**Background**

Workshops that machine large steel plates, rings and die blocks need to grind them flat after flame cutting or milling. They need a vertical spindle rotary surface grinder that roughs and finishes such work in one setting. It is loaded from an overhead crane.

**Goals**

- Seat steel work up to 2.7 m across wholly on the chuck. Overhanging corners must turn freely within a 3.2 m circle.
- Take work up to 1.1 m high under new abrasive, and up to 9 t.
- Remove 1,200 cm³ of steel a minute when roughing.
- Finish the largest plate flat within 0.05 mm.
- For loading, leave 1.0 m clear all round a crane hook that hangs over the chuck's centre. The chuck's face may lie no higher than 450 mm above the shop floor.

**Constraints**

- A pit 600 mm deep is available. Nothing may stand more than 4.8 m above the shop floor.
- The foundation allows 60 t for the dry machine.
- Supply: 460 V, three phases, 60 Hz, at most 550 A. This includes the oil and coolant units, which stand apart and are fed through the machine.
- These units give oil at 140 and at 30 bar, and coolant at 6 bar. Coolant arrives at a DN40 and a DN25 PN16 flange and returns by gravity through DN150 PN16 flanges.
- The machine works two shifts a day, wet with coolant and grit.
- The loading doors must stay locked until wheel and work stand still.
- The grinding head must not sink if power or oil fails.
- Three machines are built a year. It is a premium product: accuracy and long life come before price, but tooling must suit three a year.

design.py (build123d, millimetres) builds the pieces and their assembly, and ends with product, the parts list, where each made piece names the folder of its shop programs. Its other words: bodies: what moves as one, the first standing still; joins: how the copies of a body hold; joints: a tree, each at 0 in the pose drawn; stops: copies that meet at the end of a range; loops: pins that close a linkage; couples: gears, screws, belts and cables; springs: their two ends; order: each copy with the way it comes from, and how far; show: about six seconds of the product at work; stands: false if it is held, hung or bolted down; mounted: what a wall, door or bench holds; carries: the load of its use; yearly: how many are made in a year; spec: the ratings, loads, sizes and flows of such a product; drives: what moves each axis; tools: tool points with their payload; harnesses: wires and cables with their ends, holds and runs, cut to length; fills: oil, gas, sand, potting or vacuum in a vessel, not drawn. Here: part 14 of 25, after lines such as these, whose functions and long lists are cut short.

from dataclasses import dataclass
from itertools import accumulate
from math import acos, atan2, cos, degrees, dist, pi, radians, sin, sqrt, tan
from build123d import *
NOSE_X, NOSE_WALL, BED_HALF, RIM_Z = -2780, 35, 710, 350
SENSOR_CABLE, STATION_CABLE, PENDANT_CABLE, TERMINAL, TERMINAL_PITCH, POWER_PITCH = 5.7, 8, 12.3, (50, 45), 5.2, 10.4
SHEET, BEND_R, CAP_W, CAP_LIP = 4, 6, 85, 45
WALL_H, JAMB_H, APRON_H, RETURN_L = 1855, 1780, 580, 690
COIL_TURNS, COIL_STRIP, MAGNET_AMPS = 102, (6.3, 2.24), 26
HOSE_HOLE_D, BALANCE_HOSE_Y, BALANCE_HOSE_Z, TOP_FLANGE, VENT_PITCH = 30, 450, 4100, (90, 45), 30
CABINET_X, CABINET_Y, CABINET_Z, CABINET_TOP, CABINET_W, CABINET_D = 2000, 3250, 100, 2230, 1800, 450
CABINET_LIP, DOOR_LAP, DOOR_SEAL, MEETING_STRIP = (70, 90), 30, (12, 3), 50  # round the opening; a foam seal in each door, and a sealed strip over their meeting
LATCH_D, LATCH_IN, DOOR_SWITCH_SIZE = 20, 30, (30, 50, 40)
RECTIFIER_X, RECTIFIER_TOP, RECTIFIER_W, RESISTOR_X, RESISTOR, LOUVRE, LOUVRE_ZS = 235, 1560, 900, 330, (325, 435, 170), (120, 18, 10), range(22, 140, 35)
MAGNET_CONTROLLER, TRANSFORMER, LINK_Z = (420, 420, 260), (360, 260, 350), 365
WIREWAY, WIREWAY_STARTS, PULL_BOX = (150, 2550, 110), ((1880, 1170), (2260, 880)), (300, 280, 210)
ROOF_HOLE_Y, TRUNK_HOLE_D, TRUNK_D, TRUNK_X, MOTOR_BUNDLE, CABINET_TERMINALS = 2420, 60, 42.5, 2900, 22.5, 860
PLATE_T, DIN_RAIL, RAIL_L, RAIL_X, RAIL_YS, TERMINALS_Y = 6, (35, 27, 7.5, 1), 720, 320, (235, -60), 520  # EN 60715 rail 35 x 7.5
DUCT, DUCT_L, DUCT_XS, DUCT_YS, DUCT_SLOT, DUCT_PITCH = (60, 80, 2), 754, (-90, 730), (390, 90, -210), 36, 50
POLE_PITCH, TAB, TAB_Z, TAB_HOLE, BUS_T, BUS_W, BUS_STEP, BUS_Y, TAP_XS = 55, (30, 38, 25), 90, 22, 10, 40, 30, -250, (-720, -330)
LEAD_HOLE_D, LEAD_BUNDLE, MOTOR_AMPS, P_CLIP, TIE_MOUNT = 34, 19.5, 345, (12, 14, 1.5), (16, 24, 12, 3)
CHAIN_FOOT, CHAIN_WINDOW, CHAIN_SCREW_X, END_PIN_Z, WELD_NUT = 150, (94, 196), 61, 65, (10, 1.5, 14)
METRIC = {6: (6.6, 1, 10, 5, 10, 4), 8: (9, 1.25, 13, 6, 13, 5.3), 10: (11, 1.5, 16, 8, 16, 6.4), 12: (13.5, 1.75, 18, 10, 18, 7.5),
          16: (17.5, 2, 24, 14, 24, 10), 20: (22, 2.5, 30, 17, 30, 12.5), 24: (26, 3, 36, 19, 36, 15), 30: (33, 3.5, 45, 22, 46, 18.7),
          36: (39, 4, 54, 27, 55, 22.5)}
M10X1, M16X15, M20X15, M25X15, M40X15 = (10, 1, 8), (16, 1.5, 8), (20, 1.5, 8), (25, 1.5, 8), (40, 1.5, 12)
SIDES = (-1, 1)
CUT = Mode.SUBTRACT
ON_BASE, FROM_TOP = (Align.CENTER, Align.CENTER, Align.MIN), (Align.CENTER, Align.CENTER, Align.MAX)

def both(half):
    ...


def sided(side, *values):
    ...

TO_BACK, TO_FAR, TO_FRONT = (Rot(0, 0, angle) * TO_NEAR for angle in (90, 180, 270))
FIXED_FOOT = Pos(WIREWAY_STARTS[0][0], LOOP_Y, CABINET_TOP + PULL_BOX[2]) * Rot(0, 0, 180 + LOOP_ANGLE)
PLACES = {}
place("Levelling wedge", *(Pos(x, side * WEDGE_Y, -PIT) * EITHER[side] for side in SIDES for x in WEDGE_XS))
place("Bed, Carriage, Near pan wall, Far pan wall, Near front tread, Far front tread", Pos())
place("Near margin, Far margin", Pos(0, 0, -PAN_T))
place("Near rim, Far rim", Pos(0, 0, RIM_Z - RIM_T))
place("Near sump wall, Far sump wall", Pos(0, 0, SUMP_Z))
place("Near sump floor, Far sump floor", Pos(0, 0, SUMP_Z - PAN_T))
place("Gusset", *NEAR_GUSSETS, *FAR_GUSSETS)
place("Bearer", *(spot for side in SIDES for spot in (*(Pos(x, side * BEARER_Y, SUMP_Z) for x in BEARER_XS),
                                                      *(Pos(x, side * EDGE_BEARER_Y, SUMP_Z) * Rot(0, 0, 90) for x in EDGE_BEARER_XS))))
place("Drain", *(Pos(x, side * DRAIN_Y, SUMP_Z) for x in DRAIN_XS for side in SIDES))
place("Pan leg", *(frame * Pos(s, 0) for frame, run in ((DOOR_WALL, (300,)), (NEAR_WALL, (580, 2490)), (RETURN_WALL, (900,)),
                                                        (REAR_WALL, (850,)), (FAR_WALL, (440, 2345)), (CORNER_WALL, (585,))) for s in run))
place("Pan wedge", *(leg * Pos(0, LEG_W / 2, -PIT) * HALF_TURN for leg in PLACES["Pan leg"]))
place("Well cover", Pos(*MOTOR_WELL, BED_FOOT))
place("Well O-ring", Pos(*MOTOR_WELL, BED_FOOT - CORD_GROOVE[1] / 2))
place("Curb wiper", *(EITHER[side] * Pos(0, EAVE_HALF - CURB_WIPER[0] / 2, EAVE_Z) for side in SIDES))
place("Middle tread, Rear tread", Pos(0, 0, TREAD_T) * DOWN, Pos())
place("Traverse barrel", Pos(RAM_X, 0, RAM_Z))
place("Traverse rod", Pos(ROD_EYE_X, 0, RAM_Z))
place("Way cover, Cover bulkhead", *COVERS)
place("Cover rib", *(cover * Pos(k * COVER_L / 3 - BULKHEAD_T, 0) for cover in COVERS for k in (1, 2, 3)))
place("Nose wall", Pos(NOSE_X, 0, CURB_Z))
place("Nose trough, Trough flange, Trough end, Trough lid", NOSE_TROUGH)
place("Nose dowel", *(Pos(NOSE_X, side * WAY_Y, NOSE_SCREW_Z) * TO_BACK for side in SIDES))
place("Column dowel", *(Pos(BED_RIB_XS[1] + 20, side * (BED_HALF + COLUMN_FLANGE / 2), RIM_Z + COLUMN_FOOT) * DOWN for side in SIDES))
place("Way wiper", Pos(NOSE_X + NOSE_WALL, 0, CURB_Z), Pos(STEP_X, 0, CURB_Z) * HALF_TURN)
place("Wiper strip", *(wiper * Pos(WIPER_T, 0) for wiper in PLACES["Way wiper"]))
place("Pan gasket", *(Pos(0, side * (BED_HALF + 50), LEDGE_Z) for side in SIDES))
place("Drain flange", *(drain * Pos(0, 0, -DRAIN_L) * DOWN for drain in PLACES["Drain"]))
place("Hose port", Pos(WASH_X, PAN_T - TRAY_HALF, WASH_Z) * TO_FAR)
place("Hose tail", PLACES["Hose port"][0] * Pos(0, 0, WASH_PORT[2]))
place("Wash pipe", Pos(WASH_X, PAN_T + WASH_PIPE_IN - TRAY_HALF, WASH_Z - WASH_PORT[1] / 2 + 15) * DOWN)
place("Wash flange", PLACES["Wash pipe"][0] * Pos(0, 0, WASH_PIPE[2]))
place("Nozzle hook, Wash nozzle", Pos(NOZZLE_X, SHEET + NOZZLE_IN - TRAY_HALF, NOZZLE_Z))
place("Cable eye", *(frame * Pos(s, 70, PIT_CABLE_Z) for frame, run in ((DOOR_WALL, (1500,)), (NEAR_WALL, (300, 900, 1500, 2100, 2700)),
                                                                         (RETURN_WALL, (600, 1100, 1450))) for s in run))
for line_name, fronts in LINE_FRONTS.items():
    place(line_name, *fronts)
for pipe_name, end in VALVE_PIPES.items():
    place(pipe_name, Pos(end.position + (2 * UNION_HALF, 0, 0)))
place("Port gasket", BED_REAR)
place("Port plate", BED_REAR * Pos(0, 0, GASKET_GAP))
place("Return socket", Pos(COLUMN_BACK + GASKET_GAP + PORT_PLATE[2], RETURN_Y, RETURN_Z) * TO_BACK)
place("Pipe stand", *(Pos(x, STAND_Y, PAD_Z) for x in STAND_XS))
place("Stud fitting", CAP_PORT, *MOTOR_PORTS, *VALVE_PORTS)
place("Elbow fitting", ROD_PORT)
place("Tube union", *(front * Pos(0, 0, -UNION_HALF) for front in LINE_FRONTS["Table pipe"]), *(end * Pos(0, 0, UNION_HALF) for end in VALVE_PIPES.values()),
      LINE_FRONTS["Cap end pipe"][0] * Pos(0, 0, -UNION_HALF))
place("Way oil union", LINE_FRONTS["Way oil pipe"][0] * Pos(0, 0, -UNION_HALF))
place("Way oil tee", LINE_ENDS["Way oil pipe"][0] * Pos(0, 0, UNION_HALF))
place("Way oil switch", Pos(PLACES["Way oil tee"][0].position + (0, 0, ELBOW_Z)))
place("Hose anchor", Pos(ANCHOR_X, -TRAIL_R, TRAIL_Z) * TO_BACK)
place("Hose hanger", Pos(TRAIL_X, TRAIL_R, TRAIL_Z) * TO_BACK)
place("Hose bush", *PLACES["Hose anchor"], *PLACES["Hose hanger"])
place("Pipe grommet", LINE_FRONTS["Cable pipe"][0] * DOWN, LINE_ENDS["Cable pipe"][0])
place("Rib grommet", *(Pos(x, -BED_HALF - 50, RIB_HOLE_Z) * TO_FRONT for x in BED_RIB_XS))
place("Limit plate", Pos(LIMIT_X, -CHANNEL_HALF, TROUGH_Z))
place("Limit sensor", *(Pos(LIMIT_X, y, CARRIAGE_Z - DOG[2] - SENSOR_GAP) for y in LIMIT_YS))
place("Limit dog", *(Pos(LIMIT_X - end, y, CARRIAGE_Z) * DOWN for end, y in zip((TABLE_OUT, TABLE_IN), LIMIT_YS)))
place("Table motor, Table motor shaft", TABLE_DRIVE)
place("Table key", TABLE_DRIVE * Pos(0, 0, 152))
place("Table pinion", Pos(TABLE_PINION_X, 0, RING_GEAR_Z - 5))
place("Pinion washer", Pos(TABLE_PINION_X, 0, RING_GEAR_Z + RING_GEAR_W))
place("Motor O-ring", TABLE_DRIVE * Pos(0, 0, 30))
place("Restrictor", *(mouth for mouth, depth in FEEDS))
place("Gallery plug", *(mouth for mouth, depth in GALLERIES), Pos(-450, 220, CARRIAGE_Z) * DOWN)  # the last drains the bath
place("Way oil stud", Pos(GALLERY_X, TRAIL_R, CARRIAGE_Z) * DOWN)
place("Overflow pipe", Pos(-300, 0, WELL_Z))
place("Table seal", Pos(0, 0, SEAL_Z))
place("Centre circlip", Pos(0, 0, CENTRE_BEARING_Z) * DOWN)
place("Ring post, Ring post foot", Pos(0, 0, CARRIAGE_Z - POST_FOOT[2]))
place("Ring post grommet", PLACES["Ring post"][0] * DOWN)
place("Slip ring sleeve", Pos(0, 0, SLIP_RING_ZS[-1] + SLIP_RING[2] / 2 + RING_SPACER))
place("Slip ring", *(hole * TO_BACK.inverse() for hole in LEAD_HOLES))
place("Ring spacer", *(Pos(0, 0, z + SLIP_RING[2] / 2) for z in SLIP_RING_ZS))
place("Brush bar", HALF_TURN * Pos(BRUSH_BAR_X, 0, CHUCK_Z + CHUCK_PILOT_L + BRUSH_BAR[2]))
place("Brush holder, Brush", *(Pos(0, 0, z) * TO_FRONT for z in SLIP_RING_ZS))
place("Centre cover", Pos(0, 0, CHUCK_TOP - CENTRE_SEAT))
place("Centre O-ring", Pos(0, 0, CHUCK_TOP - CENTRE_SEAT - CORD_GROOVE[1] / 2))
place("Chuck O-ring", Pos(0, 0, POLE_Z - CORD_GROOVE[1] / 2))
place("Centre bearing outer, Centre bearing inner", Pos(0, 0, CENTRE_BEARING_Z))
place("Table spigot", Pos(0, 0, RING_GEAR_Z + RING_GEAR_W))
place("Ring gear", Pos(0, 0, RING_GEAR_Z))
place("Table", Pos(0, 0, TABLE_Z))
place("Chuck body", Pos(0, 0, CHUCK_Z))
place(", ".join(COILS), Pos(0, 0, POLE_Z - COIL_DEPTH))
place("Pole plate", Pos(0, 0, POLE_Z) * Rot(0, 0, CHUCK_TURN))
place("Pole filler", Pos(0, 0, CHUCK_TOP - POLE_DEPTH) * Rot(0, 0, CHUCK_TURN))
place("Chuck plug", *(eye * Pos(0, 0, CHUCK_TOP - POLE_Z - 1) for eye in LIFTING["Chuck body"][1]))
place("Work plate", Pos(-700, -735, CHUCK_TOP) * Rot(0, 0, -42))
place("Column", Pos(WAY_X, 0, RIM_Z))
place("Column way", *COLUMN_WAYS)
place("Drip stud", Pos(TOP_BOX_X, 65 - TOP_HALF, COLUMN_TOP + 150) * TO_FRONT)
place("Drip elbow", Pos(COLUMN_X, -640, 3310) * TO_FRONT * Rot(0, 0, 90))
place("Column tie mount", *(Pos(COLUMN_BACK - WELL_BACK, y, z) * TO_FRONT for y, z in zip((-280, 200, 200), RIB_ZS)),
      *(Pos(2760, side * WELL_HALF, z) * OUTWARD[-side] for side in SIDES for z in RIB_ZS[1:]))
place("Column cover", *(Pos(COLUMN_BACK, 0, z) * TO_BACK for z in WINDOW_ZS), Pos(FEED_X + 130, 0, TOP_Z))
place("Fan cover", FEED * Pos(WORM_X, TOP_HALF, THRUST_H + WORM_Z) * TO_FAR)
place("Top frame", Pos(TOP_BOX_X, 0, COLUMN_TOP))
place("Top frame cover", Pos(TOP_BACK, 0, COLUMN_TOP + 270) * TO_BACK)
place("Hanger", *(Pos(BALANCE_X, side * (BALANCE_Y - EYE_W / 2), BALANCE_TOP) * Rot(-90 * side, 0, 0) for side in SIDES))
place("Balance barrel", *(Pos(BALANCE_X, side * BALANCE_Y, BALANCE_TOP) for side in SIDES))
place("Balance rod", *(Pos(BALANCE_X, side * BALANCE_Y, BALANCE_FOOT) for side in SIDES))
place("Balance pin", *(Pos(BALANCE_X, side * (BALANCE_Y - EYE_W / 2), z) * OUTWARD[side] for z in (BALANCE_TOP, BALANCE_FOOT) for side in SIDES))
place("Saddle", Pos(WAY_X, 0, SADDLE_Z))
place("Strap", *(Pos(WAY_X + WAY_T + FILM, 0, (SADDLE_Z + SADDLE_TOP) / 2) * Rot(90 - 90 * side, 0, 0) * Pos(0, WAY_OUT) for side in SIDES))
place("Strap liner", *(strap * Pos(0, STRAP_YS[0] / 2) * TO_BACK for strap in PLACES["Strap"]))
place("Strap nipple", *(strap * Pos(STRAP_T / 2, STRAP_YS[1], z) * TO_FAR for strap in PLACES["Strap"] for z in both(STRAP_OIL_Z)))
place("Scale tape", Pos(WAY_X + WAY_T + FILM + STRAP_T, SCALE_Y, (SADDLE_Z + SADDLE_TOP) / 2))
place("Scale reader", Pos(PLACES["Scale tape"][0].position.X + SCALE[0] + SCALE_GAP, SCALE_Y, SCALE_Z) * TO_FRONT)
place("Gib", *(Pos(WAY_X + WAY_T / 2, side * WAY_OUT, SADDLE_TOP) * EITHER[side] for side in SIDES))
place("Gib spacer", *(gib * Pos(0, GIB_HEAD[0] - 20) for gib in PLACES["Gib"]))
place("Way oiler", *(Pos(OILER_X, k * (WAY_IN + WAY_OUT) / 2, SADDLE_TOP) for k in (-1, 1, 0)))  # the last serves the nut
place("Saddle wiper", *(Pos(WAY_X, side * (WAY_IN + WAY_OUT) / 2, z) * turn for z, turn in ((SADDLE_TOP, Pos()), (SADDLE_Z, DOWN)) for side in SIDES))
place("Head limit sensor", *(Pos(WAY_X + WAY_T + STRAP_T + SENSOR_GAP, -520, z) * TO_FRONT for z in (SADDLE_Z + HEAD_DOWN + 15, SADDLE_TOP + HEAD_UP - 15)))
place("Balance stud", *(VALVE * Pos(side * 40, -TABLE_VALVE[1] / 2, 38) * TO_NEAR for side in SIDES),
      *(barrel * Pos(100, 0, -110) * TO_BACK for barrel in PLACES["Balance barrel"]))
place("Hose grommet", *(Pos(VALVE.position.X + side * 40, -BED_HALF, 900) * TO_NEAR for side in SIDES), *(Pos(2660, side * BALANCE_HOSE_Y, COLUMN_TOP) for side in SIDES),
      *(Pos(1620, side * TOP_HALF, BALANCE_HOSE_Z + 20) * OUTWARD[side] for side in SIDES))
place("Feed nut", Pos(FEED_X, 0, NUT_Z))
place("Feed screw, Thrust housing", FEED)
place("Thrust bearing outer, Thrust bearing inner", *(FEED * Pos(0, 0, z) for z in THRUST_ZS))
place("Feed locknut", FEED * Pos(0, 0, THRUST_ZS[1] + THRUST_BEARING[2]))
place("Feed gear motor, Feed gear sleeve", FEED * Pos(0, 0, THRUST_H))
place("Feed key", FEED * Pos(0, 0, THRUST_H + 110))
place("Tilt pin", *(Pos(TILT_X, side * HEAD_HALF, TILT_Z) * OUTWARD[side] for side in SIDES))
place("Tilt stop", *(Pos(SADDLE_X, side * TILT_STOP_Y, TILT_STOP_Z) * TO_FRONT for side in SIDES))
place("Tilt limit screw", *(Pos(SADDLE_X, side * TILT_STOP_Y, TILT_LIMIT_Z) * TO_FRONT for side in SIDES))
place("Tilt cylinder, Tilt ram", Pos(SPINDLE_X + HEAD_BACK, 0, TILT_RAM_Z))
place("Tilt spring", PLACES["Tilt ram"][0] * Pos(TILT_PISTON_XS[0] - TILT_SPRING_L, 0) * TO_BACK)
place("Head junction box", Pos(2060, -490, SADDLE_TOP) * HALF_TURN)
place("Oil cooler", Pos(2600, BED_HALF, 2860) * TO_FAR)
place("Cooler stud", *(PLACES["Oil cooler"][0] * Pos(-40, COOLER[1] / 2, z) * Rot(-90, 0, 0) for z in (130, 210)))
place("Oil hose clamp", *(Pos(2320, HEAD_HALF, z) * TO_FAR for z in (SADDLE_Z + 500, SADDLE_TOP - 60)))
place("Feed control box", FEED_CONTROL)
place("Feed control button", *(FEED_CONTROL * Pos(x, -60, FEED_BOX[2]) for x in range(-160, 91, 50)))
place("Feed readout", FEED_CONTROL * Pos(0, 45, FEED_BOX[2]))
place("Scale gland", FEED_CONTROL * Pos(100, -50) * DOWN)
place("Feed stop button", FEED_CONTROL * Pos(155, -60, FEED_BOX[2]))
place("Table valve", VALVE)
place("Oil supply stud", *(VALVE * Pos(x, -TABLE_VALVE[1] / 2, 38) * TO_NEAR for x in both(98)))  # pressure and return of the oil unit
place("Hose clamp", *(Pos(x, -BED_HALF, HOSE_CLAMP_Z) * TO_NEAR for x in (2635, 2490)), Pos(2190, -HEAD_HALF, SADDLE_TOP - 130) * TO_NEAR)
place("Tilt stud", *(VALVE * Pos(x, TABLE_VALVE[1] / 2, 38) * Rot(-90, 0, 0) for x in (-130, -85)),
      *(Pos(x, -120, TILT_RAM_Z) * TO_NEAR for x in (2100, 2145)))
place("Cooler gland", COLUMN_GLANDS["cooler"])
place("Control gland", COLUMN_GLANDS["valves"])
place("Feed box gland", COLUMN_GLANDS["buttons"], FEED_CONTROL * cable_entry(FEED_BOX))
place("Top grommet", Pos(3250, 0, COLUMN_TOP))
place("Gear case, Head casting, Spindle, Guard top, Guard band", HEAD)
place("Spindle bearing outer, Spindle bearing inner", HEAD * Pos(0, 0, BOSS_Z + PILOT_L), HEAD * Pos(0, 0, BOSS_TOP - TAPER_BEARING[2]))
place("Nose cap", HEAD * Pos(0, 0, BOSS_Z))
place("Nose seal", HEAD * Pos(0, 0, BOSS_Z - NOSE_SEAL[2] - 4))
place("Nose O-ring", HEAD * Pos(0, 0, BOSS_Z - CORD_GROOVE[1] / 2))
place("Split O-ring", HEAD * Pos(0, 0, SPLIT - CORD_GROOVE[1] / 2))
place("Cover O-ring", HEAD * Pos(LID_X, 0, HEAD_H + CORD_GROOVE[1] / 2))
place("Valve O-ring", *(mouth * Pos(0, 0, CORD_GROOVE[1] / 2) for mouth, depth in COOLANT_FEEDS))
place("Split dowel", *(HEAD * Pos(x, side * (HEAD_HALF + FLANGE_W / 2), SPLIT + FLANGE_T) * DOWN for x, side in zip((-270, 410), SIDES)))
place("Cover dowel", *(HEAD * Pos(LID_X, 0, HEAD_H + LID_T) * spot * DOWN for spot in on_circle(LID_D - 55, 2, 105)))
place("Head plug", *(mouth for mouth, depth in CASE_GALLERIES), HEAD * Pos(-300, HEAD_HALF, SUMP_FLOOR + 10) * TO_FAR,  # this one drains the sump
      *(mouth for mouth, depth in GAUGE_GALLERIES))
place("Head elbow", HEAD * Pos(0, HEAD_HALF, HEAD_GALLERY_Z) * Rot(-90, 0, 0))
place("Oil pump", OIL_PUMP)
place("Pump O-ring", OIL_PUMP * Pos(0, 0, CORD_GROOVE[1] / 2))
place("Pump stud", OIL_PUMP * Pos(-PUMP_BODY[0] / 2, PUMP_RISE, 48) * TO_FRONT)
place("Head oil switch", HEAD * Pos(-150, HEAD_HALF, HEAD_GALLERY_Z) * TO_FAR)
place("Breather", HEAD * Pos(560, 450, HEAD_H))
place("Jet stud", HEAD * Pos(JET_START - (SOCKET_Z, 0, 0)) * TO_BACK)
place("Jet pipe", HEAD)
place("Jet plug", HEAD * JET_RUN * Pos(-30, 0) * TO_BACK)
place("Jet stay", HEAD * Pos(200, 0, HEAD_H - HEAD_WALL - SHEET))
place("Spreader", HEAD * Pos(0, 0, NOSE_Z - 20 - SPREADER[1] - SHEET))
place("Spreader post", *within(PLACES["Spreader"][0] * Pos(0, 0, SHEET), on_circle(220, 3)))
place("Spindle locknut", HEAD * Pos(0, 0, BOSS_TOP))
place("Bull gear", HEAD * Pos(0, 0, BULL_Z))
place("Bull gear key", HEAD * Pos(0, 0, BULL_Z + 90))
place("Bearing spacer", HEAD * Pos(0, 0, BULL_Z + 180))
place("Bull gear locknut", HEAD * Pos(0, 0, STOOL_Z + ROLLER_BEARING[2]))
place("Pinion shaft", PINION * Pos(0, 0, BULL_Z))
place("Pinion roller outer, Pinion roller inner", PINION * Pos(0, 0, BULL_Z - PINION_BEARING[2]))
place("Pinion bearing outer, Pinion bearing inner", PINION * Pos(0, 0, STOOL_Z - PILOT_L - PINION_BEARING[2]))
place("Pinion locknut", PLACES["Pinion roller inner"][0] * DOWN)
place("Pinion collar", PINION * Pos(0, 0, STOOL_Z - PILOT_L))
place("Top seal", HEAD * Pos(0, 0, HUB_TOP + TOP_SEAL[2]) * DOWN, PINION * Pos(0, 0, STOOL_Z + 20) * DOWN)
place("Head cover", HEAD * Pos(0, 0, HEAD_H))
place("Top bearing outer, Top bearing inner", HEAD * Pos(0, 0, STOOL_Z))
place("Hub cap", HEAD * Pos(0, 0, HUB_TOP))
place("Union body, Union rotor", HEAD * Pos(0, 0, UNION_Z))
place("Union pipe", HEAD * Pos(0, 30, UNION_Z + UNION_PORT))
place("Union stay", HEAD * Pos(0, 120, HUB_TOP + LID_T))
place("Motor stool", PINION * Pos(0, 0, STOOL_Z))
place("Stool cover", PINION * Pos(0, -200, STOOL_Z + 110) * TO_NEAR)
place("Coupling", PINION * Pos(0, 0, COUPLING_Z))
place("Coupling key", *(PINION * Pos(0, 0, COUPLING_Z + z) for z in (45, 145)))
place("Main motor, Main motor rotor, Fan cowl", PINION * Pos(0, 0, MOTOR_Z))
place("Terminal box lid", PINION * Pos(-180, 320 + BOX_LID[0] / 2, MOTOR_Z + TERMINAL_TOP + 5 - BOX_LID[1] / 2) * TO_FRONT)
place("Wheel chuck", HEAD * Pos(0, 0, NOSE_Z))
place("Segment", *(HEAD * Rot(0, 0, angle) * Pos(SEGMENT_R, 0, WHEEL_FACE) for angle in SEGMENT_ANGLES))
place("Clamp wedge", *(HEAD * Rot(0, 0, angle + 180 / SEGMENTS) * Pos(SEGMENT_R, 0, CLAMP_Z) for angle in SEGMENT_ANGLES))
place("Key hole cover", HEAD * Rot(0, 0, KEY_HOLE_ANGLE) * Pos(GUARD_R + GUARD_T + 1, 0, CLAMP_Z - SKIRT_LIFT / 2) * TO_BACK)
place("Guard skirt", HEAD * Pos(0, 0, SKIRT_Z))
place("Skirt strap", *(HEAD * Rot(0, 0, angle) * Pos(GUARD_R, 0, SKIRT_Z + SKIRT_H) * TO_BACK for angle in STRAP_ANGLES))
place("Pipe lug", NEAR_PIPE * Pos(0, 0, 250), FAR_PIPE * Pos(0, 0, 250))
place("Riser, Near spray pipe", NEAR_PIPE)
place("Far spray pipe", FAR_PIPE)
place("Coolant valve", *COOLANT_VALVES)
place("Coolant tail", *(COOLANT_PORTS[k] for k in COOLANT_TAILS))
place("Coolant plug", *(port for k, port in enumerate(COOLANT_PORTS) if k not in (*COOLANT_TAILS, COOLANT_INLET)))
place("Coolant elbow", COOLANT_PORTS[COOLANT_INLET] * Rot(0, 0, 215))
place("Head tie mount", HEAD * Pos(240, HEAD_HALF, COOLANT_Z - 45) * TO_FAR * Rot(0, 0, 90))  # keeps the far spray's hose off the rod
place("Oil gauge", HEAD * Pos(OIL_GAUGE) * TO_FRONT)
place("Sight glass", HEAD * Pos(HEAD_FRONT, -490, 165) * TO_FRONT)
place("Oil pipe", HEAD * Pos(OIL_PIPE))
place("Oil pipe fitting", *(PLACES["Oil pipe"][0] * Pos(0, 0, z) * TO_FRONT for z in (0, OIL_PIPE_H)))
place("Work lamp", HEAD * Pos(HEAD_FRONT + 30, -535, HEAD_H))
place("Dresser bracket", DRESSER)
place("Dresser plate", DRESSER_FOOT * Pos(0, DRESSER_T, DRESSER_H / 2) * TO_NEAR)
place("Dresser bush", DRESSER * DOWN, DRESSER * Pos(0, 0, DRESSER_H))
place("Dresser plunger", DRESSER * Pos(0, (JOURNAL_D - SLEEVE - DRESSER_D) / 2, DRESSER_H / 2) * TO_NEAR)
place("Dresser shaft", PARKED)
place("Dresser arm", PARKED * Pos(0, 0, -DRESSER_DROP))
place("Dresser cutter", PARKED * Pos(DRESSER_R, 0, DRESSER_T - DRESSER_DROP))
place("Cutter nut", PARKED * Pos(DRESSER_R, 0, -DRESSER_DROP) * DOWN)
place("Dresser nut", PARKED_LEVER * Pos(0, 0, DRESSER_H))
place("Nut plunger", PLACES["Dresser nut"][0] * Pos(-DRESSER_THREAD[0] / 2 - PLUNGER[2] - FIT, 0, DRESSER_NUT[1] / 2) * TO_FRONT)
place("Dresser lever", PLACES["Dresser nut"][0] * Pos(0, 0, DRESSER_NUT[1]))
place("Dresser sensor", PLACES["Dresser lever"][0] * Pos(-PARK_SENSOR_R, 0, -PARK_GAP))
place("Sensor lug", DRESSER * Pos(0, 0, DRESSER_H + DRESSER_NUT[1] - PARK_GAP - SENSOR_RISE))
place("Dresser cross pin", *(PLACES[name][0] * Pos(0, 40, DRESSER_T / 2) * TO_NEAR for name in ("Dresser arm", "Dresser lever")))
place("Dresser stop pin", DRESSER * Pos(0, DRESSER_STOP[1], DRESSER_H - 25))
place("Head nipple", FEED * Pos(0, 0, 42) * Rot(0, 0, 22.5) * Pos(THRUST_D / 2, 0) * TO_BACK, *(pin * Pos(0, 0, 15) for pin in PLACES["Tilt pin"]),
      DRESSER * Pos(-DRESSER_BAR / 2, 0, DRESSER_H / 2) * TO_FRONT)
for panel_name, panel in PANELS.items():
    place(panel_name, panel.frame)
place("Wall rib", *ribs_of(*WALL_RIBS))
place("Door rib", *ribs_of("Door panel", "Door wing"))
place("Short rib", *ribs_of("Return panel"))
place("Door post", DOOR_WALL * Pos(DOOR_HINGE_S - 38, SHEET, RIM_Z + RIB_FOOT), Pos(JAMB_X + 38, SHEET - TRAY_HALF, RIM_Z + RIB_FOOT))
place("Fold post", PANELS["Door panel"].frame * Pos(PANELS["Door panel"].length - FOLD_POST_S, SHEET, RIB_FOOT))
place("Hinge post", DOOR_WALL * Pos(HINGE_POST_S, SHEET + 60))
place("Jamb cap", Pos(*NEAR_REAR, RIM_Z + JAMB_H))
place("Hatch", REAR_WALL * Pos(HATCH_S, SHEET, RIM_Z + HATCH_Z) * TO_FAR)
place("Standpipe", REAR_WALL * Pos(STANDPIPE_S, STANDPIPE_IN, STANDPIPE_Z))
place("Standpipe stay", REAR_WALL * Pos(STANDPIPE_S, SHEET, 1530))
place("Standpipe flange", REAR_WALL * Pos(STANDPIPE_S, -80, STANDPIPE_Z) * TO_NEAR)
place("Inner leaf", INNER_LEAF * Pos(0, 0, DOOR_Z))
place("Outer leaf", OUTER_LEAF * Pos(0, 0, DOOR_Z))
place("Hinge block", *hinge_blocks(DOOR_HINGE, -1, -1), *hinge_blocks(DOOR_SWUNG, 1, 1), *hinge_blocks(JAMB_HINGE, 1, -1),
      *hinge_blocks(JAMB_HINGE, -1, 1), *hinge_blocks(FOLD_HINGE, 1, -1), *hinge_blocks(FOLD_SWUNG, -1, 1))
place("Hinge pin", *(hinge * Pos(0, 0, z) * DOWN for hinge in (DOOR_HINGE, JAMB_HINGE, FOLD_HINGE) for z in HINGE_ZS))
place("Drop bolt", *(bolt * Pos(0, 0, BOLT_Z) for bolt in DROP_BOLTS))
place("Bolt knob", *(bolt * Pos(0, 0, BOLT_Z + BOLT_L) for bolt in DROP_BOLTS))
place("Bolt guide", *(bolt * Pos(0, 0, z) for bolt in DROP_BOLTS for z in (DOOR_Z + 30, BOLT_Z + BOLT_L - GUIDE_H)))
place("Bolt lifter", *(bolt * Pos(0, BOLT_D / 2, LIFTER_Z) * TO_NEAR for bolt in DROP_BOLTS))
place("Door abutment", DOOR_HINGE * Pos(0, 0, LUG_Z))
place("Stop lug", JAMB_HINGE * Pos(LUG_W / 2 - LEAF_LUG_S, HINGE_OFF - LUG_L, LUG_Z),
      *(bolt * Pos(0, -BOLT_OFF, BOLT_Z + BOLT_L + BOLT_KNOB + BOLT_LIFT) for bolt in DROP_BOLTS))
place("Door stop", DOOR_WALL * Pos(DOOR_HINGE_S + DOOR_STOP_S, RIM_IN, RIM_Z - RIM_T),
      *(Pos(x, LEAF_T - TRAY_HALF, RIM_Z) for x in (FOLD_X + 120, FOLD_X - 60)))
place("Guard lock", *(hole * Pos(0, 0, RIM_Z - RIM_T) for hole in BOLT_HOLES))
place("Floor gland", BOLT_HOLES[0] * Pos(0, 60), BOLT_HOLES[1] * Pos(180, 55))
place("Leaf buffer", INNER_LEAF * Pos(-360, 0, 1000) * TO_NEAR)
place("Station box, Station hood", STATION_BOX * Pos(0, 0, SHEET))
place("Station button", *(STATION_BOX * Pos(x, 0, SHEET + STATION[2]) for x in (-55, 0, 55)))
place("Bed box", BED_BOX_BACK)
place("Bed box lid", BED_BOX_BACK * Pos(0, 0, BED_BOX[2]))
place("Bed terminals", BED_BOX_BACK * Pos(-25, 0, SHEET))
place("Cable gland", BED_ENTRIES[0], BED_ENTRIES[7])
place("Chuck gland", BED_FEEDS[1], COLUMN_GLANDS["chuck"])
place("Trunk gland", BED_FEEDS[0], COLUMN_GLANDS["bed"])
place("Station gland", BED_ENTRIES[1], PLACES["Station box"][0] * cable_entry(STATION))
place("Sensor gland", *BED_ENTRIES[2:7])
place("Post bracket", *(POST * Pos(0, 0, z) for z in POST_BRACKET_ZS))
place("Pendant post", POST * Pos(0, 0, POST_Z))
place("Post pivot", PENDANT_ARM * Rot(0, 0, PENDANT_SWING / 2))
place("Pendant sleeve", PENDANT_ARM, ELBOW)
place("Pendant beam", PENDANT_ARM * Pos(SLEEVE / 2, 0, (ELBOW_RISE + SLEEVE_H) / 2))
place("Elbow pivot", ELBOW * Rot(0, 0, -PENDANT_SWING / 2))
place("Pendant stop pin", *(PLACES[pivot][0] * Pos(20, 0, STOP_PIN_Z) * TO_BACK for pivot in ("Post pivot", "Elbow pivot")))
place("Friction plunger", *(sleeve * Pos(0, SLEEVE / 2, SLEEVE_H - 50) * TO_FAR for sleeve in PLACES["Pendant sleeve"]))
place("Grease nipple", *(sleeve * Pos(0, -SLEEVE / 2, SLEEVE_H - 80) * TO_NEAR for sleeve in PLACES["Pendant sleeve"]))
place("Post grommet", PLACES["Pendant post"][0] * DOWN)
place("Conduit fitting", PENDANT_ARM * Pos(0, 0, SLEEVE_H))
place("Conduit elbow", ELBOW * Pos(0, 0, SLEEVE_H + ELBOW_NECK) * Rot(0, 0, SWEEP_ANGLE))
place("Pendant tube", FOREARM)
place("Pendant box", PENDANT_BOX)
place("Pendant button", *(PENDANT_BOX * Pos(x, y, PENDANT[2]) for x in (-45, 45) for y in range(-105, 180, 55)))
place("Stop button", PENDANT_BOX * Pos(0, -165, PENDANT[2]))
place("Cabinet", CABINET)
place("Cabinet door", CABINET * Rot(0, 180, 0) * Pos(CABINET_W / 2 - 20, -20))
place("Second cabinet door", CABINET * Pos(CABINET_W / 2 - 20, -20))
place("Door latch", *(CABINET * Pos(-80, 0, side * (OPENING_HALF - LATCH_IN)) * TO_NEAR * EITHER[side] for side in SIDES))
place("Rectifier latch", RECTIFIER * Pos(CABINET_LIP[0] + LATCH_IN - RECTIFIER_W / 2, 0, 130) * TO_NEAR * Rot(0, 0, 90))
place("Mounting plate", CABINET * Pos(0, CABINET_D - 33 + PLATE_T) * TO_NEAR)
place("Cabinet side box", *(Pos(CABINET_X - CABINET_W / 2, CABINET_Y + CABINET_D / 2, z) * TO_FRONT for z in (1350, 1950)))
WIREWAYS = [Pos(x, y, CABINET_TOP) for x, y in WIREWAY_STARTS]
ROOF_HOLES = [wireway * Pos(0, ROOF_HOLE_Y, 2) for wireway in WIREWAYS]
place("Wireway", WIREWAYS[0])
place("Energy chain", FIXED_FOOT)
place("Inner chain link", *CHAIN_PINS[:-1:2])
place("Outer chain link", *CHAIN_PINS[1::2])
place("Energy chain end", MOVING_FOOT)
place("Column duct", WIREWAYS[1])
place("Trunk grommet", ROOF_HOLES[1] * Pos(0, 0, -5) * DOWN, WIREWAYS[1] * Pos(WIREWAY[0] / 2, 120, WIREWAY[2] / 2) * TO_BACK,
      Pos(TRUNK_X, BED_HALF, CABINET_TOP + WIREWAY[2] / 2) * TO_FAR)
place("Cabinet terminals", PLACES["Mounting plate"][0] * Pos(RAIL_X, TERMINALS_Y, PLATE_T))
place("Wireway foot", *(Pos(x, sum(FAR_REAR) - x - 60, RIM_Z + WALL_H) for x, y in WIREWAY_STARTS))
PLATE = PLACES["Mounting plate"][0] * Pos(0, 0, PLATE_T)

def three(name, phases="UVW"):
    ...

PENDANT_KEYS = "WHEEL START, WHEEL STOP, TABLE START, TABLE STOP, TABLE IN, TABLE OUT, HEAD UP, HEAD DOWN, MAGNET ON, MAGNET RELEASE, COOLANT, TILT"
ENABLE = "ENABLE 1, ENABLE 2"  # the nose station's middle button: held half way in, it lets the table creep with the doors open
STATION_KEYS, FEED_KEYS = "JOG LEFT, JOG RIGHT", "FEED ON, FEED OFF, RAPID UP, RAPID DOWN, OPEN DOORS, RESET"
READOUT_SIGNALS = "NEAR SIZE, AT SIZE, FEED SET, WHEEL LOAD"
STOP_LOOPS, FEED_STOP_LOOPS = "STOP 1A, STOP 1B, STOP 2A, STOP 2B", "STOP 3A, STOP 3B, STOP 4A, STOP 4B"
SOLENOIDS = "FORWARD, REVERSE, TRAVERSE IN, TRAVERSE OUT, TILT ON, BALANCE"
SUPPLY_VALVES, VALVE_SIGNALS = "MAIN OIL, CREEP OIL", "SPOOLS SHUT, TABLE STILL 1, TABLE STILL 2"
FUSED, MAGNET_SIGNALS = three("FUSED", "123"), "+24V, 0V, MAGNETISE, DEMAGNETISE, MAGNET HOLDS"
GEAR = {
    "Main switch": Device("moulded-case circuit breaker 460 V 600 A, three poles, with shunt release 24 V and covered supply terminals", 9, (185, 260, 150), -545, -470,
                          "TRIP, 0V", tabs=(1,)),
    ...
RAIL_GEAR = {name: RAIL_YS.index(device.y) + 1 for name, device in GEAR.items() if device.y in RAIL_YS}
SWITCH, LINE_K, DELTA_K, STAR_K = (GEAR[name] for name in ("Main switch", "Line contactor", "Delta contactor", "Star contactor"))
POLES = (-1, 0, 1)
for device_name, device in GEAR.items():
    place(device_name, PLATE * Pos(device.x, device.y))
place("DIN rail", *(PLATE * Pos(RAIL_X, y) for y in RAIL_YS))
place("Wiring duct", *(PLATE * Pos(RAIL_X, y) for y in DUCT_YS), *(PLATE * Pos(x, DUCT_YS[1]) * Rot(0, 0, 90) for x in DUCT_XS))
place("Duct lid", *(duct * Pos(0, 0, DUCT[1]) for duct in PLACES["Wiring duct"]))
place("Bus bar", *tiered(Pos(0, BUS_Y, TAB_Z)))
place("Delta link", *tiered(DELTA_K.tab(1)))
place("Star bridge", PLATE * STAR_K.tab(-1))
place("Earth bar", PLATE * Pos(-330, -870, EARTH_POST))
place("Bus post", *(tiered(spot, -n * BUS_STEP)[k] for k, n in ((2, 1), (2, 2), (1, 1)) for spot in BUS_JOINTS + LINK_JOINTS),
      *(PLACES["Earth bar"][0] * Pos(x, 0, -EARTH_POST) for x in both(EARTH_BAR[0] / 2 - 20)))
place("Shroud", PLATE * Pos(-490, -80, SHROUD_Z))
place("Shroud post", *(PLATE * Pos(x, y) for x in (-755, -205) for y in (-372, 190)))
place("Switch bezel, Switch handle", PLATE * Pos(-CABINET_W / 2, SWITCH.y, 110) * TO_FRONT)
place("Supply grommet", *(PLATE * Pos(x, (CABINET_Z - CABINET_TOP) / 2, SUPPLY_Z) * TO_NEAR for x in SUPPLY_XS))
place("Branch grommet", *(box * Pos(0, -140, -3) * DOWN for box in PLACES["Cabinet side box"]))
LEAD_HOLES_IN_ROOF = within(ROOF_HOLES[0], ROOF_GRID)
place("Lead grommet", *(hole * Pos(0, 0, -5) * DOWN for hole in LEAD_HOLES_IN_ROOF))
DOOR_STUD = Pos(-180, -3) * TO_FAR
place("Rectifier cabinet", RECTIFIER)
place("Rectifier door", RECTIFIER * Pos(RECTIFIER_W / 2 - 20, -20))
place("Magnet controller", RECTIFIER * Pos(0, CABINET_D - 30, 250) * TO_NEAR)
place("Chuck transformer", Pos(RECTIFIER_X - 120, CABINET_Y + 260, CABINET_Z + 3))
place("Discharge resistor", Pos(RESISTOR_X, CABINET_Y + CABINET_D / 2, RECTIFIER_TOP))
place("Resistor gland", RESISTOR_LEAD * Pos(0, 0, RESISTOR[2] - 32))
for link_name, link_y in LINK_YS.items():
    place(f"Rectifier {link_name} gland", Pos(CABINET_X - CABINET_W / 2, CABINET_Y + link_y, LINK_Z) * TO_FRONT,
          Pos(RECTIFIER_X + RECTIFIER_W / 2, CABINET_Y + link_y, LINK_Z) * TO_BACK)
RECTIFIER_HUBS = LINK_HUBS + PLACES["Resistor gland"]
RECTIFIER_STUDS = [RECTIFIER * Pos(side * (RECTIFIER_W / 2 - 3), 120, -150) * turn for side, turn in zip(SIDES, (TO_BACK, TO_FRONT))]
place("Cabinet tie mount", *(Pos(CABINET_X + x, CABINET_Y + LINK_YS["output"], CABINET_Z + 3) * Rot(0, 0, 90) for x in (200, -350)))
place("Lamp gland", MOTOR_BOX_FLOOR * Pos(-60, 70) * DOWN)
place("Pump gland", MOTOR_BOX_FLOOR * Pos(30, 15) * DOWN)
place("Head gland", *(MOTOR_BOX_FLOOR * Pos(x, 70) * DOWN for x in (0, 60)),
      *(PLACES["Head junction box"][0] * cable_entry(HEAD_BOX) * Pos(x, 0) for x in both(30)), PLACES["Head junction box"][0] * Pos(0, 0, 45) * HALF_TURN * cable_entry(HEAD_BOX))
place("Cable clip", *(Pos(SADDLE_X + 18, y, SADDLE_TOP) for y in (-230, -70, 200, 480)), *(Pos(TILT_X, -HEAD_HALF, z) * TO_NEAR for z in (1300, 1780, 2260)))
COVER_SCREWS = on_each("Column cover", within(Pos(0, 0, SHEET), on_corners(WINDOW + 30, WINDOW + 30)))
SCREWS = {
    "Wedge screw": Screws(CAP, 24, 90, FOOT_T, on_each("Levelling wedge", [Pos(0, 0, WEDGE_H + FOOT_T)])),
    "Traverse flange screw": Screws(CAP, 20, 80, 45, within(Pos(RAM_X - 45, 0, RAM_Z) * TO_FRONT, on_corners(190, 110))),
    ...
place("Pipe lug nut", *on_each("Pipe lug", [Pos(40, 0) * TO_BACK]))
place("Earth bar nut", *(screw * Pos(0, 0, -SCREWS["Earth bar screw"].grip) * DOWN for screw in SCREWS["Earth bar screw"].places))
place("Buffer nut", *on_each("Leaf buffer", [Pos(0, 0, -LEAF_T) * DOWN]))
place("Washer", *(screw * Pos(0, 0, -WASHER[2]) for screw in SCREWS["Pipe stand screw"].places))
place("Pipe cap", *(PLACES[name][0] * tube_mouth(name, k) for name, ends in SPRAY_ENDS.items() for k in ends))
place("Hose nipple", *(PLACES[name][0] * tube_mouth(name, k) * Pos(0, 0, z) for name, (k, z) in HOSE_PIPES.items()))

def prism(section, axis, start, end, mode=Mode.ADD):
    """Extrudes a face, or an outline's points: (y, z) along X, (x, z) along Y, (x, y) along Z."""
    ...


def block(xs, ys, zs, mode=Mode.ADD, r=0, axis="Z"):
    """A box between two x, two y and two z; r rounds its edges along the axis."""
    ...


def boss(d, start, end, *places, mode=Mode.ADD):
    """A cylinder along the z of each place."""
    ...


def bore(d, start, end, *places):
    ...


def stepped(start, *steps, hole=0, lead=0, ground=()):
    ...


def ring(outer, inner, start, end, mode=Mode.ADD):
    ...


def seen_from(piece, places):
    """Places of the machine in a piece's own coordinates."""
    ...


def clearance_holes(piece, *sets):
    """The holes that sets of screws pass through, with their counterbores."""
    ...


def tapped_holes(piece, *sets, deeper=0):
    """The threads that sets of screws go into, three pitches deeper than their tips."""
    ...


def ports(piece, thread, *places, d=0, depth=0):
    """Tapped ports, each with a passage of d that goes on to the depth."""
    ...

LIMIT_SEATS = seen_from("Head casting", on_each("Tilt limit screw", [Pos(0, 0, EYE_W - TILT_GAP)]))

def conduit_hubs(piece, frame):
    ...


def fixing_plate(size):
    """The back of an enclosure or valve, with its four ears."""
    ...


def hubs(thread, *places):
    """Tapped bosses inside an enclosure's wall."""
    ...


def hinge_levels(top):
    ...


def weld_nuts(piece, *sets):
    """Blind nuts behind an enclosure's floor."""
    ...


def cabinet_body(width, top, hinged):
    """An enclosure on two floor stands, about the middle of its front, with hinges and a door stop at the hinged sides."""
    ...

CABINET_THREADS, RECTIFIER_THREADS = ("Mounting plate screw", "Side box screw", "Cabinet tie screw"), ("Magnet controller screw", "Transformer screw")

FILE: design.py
def make_rectifier_cabinet():
    """Air enters by the door's slots, and leaves through the roof and the resistor's louvres."""
    roof, x = (RECTIFIER_TOP - CABINET_Z) / 2, RESISTOR_X - RECTIFIER_X
    with BuildPart() as cabinet:
        cabinet_body(RECTIFIER_W, RECTIFIER_TOP, [1])
        boss(20, -31, -SHEET, *seen_from("Rectifier cabinet", SCREWS["Magnet controller screw"].places))
        weld_nuts("Rectifier cabinet", "Transformer screw")
        tapped_holes("Rectifier cabinet", *RECTIFIER_THREADS)
        for side in SIDES:
            block((x - 110, x + 110), (CABINET_D / 2 + side * 45, CABINET_D / 2 + side * 165), (roof - 3, roof), CUT, r=15)
        hubs(M20X15, *seen_from("Rectifier cabinet", RECTIFIER_HUBS))
        boss(8, 0, 20, *seen_from("Rectifier cabinet", RECTIFIER_STUDS))
        clearance_holes("Rectifier cabinet", "Resistor screw")
    return cabinet.part

def make_discharge_resistor():
    """Four wire-wound tubes in a louvred housing take the chuck's energy when it is switched off."""
    (width, depth, height), (length, slot, hood) = RESISTOR, LOUVRE
    with BuildPart() as resistor:
        block(both(width / 2), both(depth / 2), (0, height))
        block(both(width / 2 - 2), both(depth / 2 - 2), (10, height - 2), CUT)
        block(both(width / 2 - 26), both(depth / 2 - 2), (0, 10), CUT)
        for side, column, z in ((i, j, z) for i in SIDES for j in SIDES for z in LOUVRE_ZS):
            xs, y = sided(column, 15, 15 + length), side * depth / 2
            block(xs, (y - 2 * side, y), (z, z + slot), CUT)
            prism([(y, z + slot), (y + side * (hood - 2), z), (y + side * hood, z), (y, z + slot + 4)], "X", *xs)
        boss(50, *both(width / 2 - 2), *(Pos(0, side * y, height / 2) * TO_BACK for side in SIDES for y in (70, 145)))
        block((70, width / 2 - 2), both(25), (height - 35, height - 10))  # terminals
        tapped_holes("Discharge resistor", "Resistor screw")
    return resistor.part


def make_chuck_transformer():
    """Three wound legs between two yokes, on two feet, with the terminals on top"""
    width, depth, height = TRANSFORMER
    with BuildPart() as transformer:
        for side in SIDES:
            block(sided(side, width / 2 - 60, width / 2), both(depth / 2), (0, SHEET))
        for z in (SHEET, height - 95):
            block(both(width / 2), both(45), (z, z + 65))
        for x in (0, *both(width / 2 - 40)):
            block((x - 62, x + 62), both(80), (SHEET + 65, height - 95), r=30)
        block(both(width / 2 - 40), both(20), (height - 30, height))
        clearance_holes("Chuck transformer", "Transformer screw")
    return transformer.part


def make_magnet_controller():
    """Reversing thyristor bridges on a finned sink"""
    width, height, depth = MAGNET_CONTROLLER
    with BuildPart() as controller:
        fixing_plate(MAGNET_CONTROLLER)
        block(both(width / 2), both(height / 2), (0, depth))
        with Locations((0, 0, 50)), GridLocations(40, 0, 10, 1):
            Box(28, height, 80, mode=CUT)
    return controller.part


def make_cabinet_door(name, width, top, latches=(), strip=False, vents=0):
    edge, half_h, (seal, squeezed) = 25 - width, (top - CABINET_Z) / 2 - CABINET_LIP[1] + DOOR_LAP, DOOR_SEAL
    with BuildPart() as door:
        block((edge, -22), (-5, 20), both(half_h))
        block((edge + 2, -24), (-3, 20 - 2 * squeezed), both(half_h - 2), CUT)
        block((edge + seal, -22 - seal), (0, 20), both(half_h - seal), CUT)
        if strip:
            block((edge - MEETING_STRIP + 15, edge + 15), (-7 - squeezed, -5), both(half_h))
            for side in SIDES:
                block((edge - 9, edge), (-5, 20), sided(side, half_h - seal, half_h))
        for latch in seen_from(name, latches):
            boss(LATCH_D + 10, 5, 25, latch)
            bore(LATCH_D + 0.2, 5, 25, latch)
            with Locations(latch * Pos(13, 13, 25), latch * Pos(-13, -13, 25)):  # the latch turns between these
                Box(6, 6, 5, align=ON_BASE)
        block((edge + 50, edge + 75), (-35, -5), both(80), r=8, axis="Y")  # handle
        boss(8, 0, 20, DOOR_STUD)
        for z in (80 + VENT_PITCH * k - half_h for k in range(vents)):
            block((edge + 150, -150), (-5, -3), (z, z + 6), CUT)
        for z in hinge_levels(top):
            boss(24, z - 39.9, z + 39.9)
            block((-23, 0), (-5, 5), (z - 39.9, z + 39.9))
            bore(10.1, z - 40, z + 40)
    return door.part


def make_door_latch():
    """A quarter-turn latch for a square key; its cam draws the door on to its seal"""
    with BuildPart() as latch:
        stepped(-7, (LATCH_D, 0), (LATCH_D + 8, 4.9), (LATCH_D, 25.1), (LATCH_D + 8, 31))
        block(both(LATCH_D / 2), (0, 18), (25.1, 31))
        block(both(LATCH_D / 2), (0, LATCH_IN + 15), (-7, -3), r=6)
        block(both(4), both(4), (23, 31), CUT)
    return latch.part


PLATE_THREADS, POST_STUD = ("Terminal rail screw", "DIN rail screw", "Duct screw", "Switchgear screw"), (6, 1, 8)


def make_mounting_plate():
    with BuildPart() as plate:
        block(both(780), both(930), (0, PLATE_T), r=5)
        bore(40, 0, PLATE_T, *(Pos(x, 880) for x in both(600)))  # for lifting hooks
        clearance_holes("Mounting plate", "Mounting plate screw", "Earth bar screw")
        tapped_holes("Mounting plate", *PLATE_THREADS)
        ports("Mounting plate", POST_STUD, *PLACES["Shroud post"])
    return plate.part


def wireway_nuts(k):
    return [WIREWAYS[k].inverse() * SCREWS[name].places[k] * Pos(0, 0, -SCREWS[name].grip) for name in ("Wireway screw", "Wireway foot screw")]


def duct_body(k, *boxes):
    """Sheet boxes that begin at one end and open into each other."""
    for width, length, height in boxes:
        block(both(width / 2), (0, length), (0, height))
    for width, length, height in boxes:
        block(both(width / 2 - 2), (2, length - 2), (2, height - 2), CUT)
    hubs(WELD_NUT, *wireway_nuts(k))


def make_wireway():
    with BuildPart() as duct:
        duct_body(0, WIREWAY, PULL_BOX)
        conduit_hubs("Wireway", FIXED_FOOT)
        bore(LEAD_HOLE_D + 1, -2, 0, *seen_from("Wireway", LEAD_HOLES_IN_ROOF))
    return duct.part


def make_column_duct():
    with BuildPart() as duct:
        duct_body(1, WIREWAY)
        bore(TRUNK_HOLE_D, -2, 0, *seen_from("Column duct", [ROOF_HOLES[1], PLACES["Trunk grommet"][1]]))
    return duct.part


def make_wireway_foot():
    with BuildPart() as foot:
        ring(50, METRIC[10][0], 0, CABINET_TOP - RIM_Z - WALL_H)
    return foot.part


# ---------------------------------------------------------------- Switchgear and its circuits

def black(amps, nets):
    return [(net, "black", amps) for net in nets.split(", ")]


def contacts(nets):
    return [("+24V", "blue", 0.2), *black(0.02, nets), EARTH]


def locked(door):
    return [*sensed(f"{door} 1", f"{door} 2"), ("UNLOCK", "grey", 0.3)]


def sensed(*nets):
    return [("+24V", "brown", 0.05), ("0V", "blue", 0.05), *((net, colour, 0.02) for net, colour in zip(nets, ("black", "white")))]


# A cable's cores are (net, colour, amps).
EARTH, SENSOR_PINS = ("PE", "green-yellow", 0), (1, 3, 4, 2, 5)
SENSOR_KIND, FLEXING_SENSOR_KIND = "4x0.34 screened cable", "4x0.34 screened robot cable"
MAGNET, LAMP = [("MAGNET+", "red", MAGNET_AMPS), ("MAGNET-", "black", MAGNET_AMPS), EARTH], [("LAMP+", "brown", 3), ("0V", "blue", 3)]
# What arrives at the bed's terminals, in the order of the glands
BED_CORES = {
    "pendant": contacts(f"{PENDANT_KEYS}, {STOP_LOOPS}"), "station": contacts(f"{STATION_KEYS}, {ENABLE}"),
    "door": locked("DOOR"), "leaf": locked("LEAF"), "way oil": sensed("WAY OIL"), "out": sensed("LIMIT OUT"), "in": sensed("LIMIT IN"),
    "magnet": MAGNET,
}
BED_SIGNALS = ", ".join(net for cores in BED_CORES.values() for net, colour, amps in cores if amps == 0.02)
# What leaves the cabinet through the column, and with the motor's leads: cable, cores, and the place on the cabinet's terminals
COLUMN_CABLES = {
    "rapid": ("7x2.5", [*black(13, three("RAPID")), EARTH, *black(0.5, "BRAKE+, 0V")], -215),
    "feed": ("7x1.5", [*black(1, three("FEED")), EARTH, *black(1, "CLUTCH+, 0V")], -145),
    "cooler": ("4x1.5", [*black(1.3, three("COOLER")), EARTH], -85),
    "chuck": ("3x10", MAGNET, -40),
    "valves": ("18x1", [*black(1.5, f"{SOLENOIDS}, {SUPPLY_VALVES}"), ("0V", "white", 6), *contacts(VALVE_SIGNALS)], 20),
    "bed": ("41x0.75", [("+24V", "blue", 0.7), ("0V", "white", 0.9), *black(0.02, BED_SIGNALS), *black(0.6, "UNLOCK"), EARTH], 145),
    "buttons": ("18x0.75", [("0V", "white", 0.3), *contacts(f"{FEED_KEYS}, {FEED_STOP_LOOPS}, {READOUT_SIGNALS}")], 276),
    "down": ("4x0.34 screened", sensed("LIMIT DOWN"), 334), "up": ("4x0.34 screened", sensed("LIMIT UP"), 355),
}
HEAD_CABLE = ("9x1 robot", [*LAMP, *contacts("PTC 1, PTC 2, HEAD OIL, TILTED, PARKED")], -342)
# To the coils of the two units' starters, and to the switch that trips the main switch if the cabinet is opened live
PILOTS = {"oil unit": ("", black(0.3, "OIL UNIT, 0V"), -410), "coolant unit": ("", black(0.3, "PUMP, 0V"), -308), "door switch": ("", black(0.3, "LIVE 24V, TRIP"), -385)}
OIL_PUMP_CABLE = ("4x1.5 robot", [*black(1.3, three("OIL PUMP")), EARTH], -275)
POWER_CABLES = ("rapid", "feed", "cooler", "chuck", "oil pump")
# Square millimetres and amps of the panel's power wires; the terminals' earths go by their rail.
POWER_NETS = {net: rating for nets, rating in (
    (f"L1, L2, L3, {FUSED}", (10, 27)), ("MAGNET+, MAGNET-", (10, MAGNET_AMPS)), (f"{three('RAPID')}, {three('RAPID', '123')}", (4, 13)), (three("MAGNET", "123"), (4, 9)),
    (f"{three('COOLER')}, {three('OIL PUMP')}", (1.5, 1.3)), (three("FEED"), (1.5, 1)), (f"{three('FEED', '123')}, {three('SUPPLY', '123')}", (2.5, 1)),
    ("COIL 120V, COIL N, LINE CALL, STAR CALL, DELTA CALL, LINE COIL, STAR COIL, DELTA COIL", (1.5, 0.5)), ("PE", (10, 0))) for net in nets.split(", ")}
CONTROL_NETS = {net: rating for nets, rating in (
    ("RAW 24V", (4, 15)), ("0V", (2.5, 12)), ("VALVE 24V, SAFE VALVES", (1.5, 6)), ("+24V, LOGIC 24V, LIVE 24V, COIL 24V, SAFE 24V, LAMP+", (1, 3)),
    (f"{SOLENOIDS}, {SUPPLY_VALVES}, BRAKE+, CLUTCH+", (1, 1.5))) for net in nets.split(", ")}


@dataclass
class Row:
    """Terminals whose wires leave upward (1) or downward (-1), into the next duct."""
    piece: str
    nets: list
    x: float
    y: float
    z: float
    side: int
    pitch: float

    @property
    def duct(self):
        return min((y for y in DUCT_YS if (y - self.y) * self.side > 0), key=lambda y: abs(y - self.y))


def terminal_rows(power):
    """The rows of the power wires, which lie near the plate, or those of the control wires in front of them."""
    rows = {}
    for name, device in GEAR.items():
        for side, face, listed in ((1, "top", device.top), (-1, "foot", device.under)):
            if nets := [net for net in listed.split(", ") if net and (net in POWER_NETS) == power]:
                rows[f"{name.lower()} {face}"] = Row(name, nets, device.x, device.y + side * device.size[1] / 2, 25 if power else 55, side,
                                                     POWER_PITCH if power else TERMINAL_PITCH)
    for key, (kind, cores, x) in (COLUMN_CABLES | PILOTS | {"head": HEAD_CABLE, "oil pump": OIL_PUMP_CABLE}).items():
        pitch = POWER_PITCH if key in POWER_CABLES else TERMINAL_PITCH
        if pins := [k for k, (net, colour, amps) in enumerate(cores) if (net in POWER_NETS) == power and (net != "PE" or key == "chuck")]:
            middle = RAIL_X + x + (pins[0] + pins[-1] + 1 - len(cores)) / 2 * pitch
            rows[f"{key} terminals"] = Row("Cabinet terminals", [cores[k][0] for k in pins], middle, TERMINALS_Y - TERMINAL[0] / 2, 25, -1, pitch)
    return rows


def make_device(name):
    """A housing with its rows of terminal screws; it snaps on the rail, or has two feet."""
    device = GEAR[name]
    (width, height, depth), (flange, crown, rail_h, t) = device.size, DIN_RAIL
    with BuildPart() as housing:
        half = [(height / 2, 3 * (name in RAIL_GEAR)), (height / 2, depth - 12), (height / 2 - 22, depth - 12), (height / 2 - 22, depth, 2)]
        prism(half + [(-y, *rest) for y, *rest in half[::-1]], "X", *both(width / 2))
        for y in both(height / 2 - 10):
            block(both(width / 2 - 3), (y - 3, y + 3), (depth - 20, depth), CUT)
        if name in RAIL_GEAR:
            half = [(flange / 2 + 1, 3), (flange / 2 - 0.6, rail_h - t), (flange / 2, rail_h - t), (flange / 2, rail_h)]
            prism(half + [(-y, z) for y, z in half[::-1]], "X", *both(width / 2), CUT)
        else:
            block(both(width / 2), both(height / 2 + 20), (0, SHEET), r=4)
            bore(METRIC[6][0], -SHEET, 0, *seen_from(name, device.feet()))
        for tab in seen_from(name, [PLATE * device.tab(side, pole) for side in device.tabs for pole in POLES]):
            x, y, z = tab.position
            block((x - TAB[0] / 2, x + TAB[0] / 2), sided(y / abs(y), height / 2, height / 2 + TAB[1]), (z - TAB[2], z))
            bore(10, -TAB[2], 0, tab)
        if device is SWITCH:
            bore(HANDLE_SHAFT + 0.2, -HANDLE_REACH - 2, 0, *seen_from(name, PLACES["Switch handle"]))
    return housing.part


HANDLE_SHAFT, HANDLE_REACH = 12, CABINET_W / 2 + SWITCH.x - 50


def make_switch_bezel():
    """The handle's finger turns between the two lugs, from on to off; a padlock holds it there."""
    with BuildPart() as bezel:
        stepped(-M25X15[2], (M25X15[0], 0), (90, 12), hole=HANDLE_SHAFT + 0.2, lead=1)
        bore(20.4, 2, 8)  # groove for the spindle's collar
        block((10, 20), (22, 38), (12, 26))
        block((-38, -22), (-20, -10), (12, 26))
    return bezel.part


def make_switch_handle():
    with BuildPart() as handle:
        stepped(-HANDLE_REACH, (HANDLE_SHAFT, 2.2), (20, 7.8), (HANDLE_SHAFT, 12.2), (36, 45))
        block(both(10), (0, 44), (12.2, 45))
        block(both(10), (0, 130), (30, 45), r=6)
    return handle.part


def make_din_rail():
    flange, crown, height, t = DIN_RAIL
    half = [(crown / 2, 0), (crown / 2, height - t), (flange / 2, height - t), (flange / 2, height), (crown / 2 - t, height), (crown / 2 - t, t)]
    with BuildPart() as rail:
        prism(half + [(-y, z) for y, z in half[::-1]], "X", *both(RAIL_L / 2))
        clearance_holes("DIN rail", "DIN rail screw")
    return rail.part


def make_wiring_duct():
    """Wide slots for fingers that are broken out where the wires leave"""
    width, height, t = DUCT
    half = [(width / 2, 0), (width / 2, height - 3), (width / 2 + 0.6, height - 3), (width / 2, height), (width / 2 - t, height), (width / 2 - t, t)]
    with BuildPart() as duct:
        prism(half + [(-y, z) for y, z in half[::-1]], "X", *both(DUCT_L / 2))
        with Locations((0, 0, height / 2)), GridLocations(DUCT_PITCH, 0, DUCT_L // DUCT_PITCH, 1):
            Box(DUCT_SLOT, width, height - 16, mode=CUT)
        clearance_holes("Wiring duct", "Duct screw")
    return duct.part


def make_duct_lid():
    edge = DUCT[0] / 2
    half = [(edge + 2, 1.5), (edge + 2, -6), (edge + 1, -6), (edge, -3), (edge + 0.6, -3), (edge + 0.6, 0)]
    with BuildPart() as lid:
        prism(half + [(-y, z) for y, z in half[::-1]], "X", *both(DUCT_L / 2))
    return lid.part
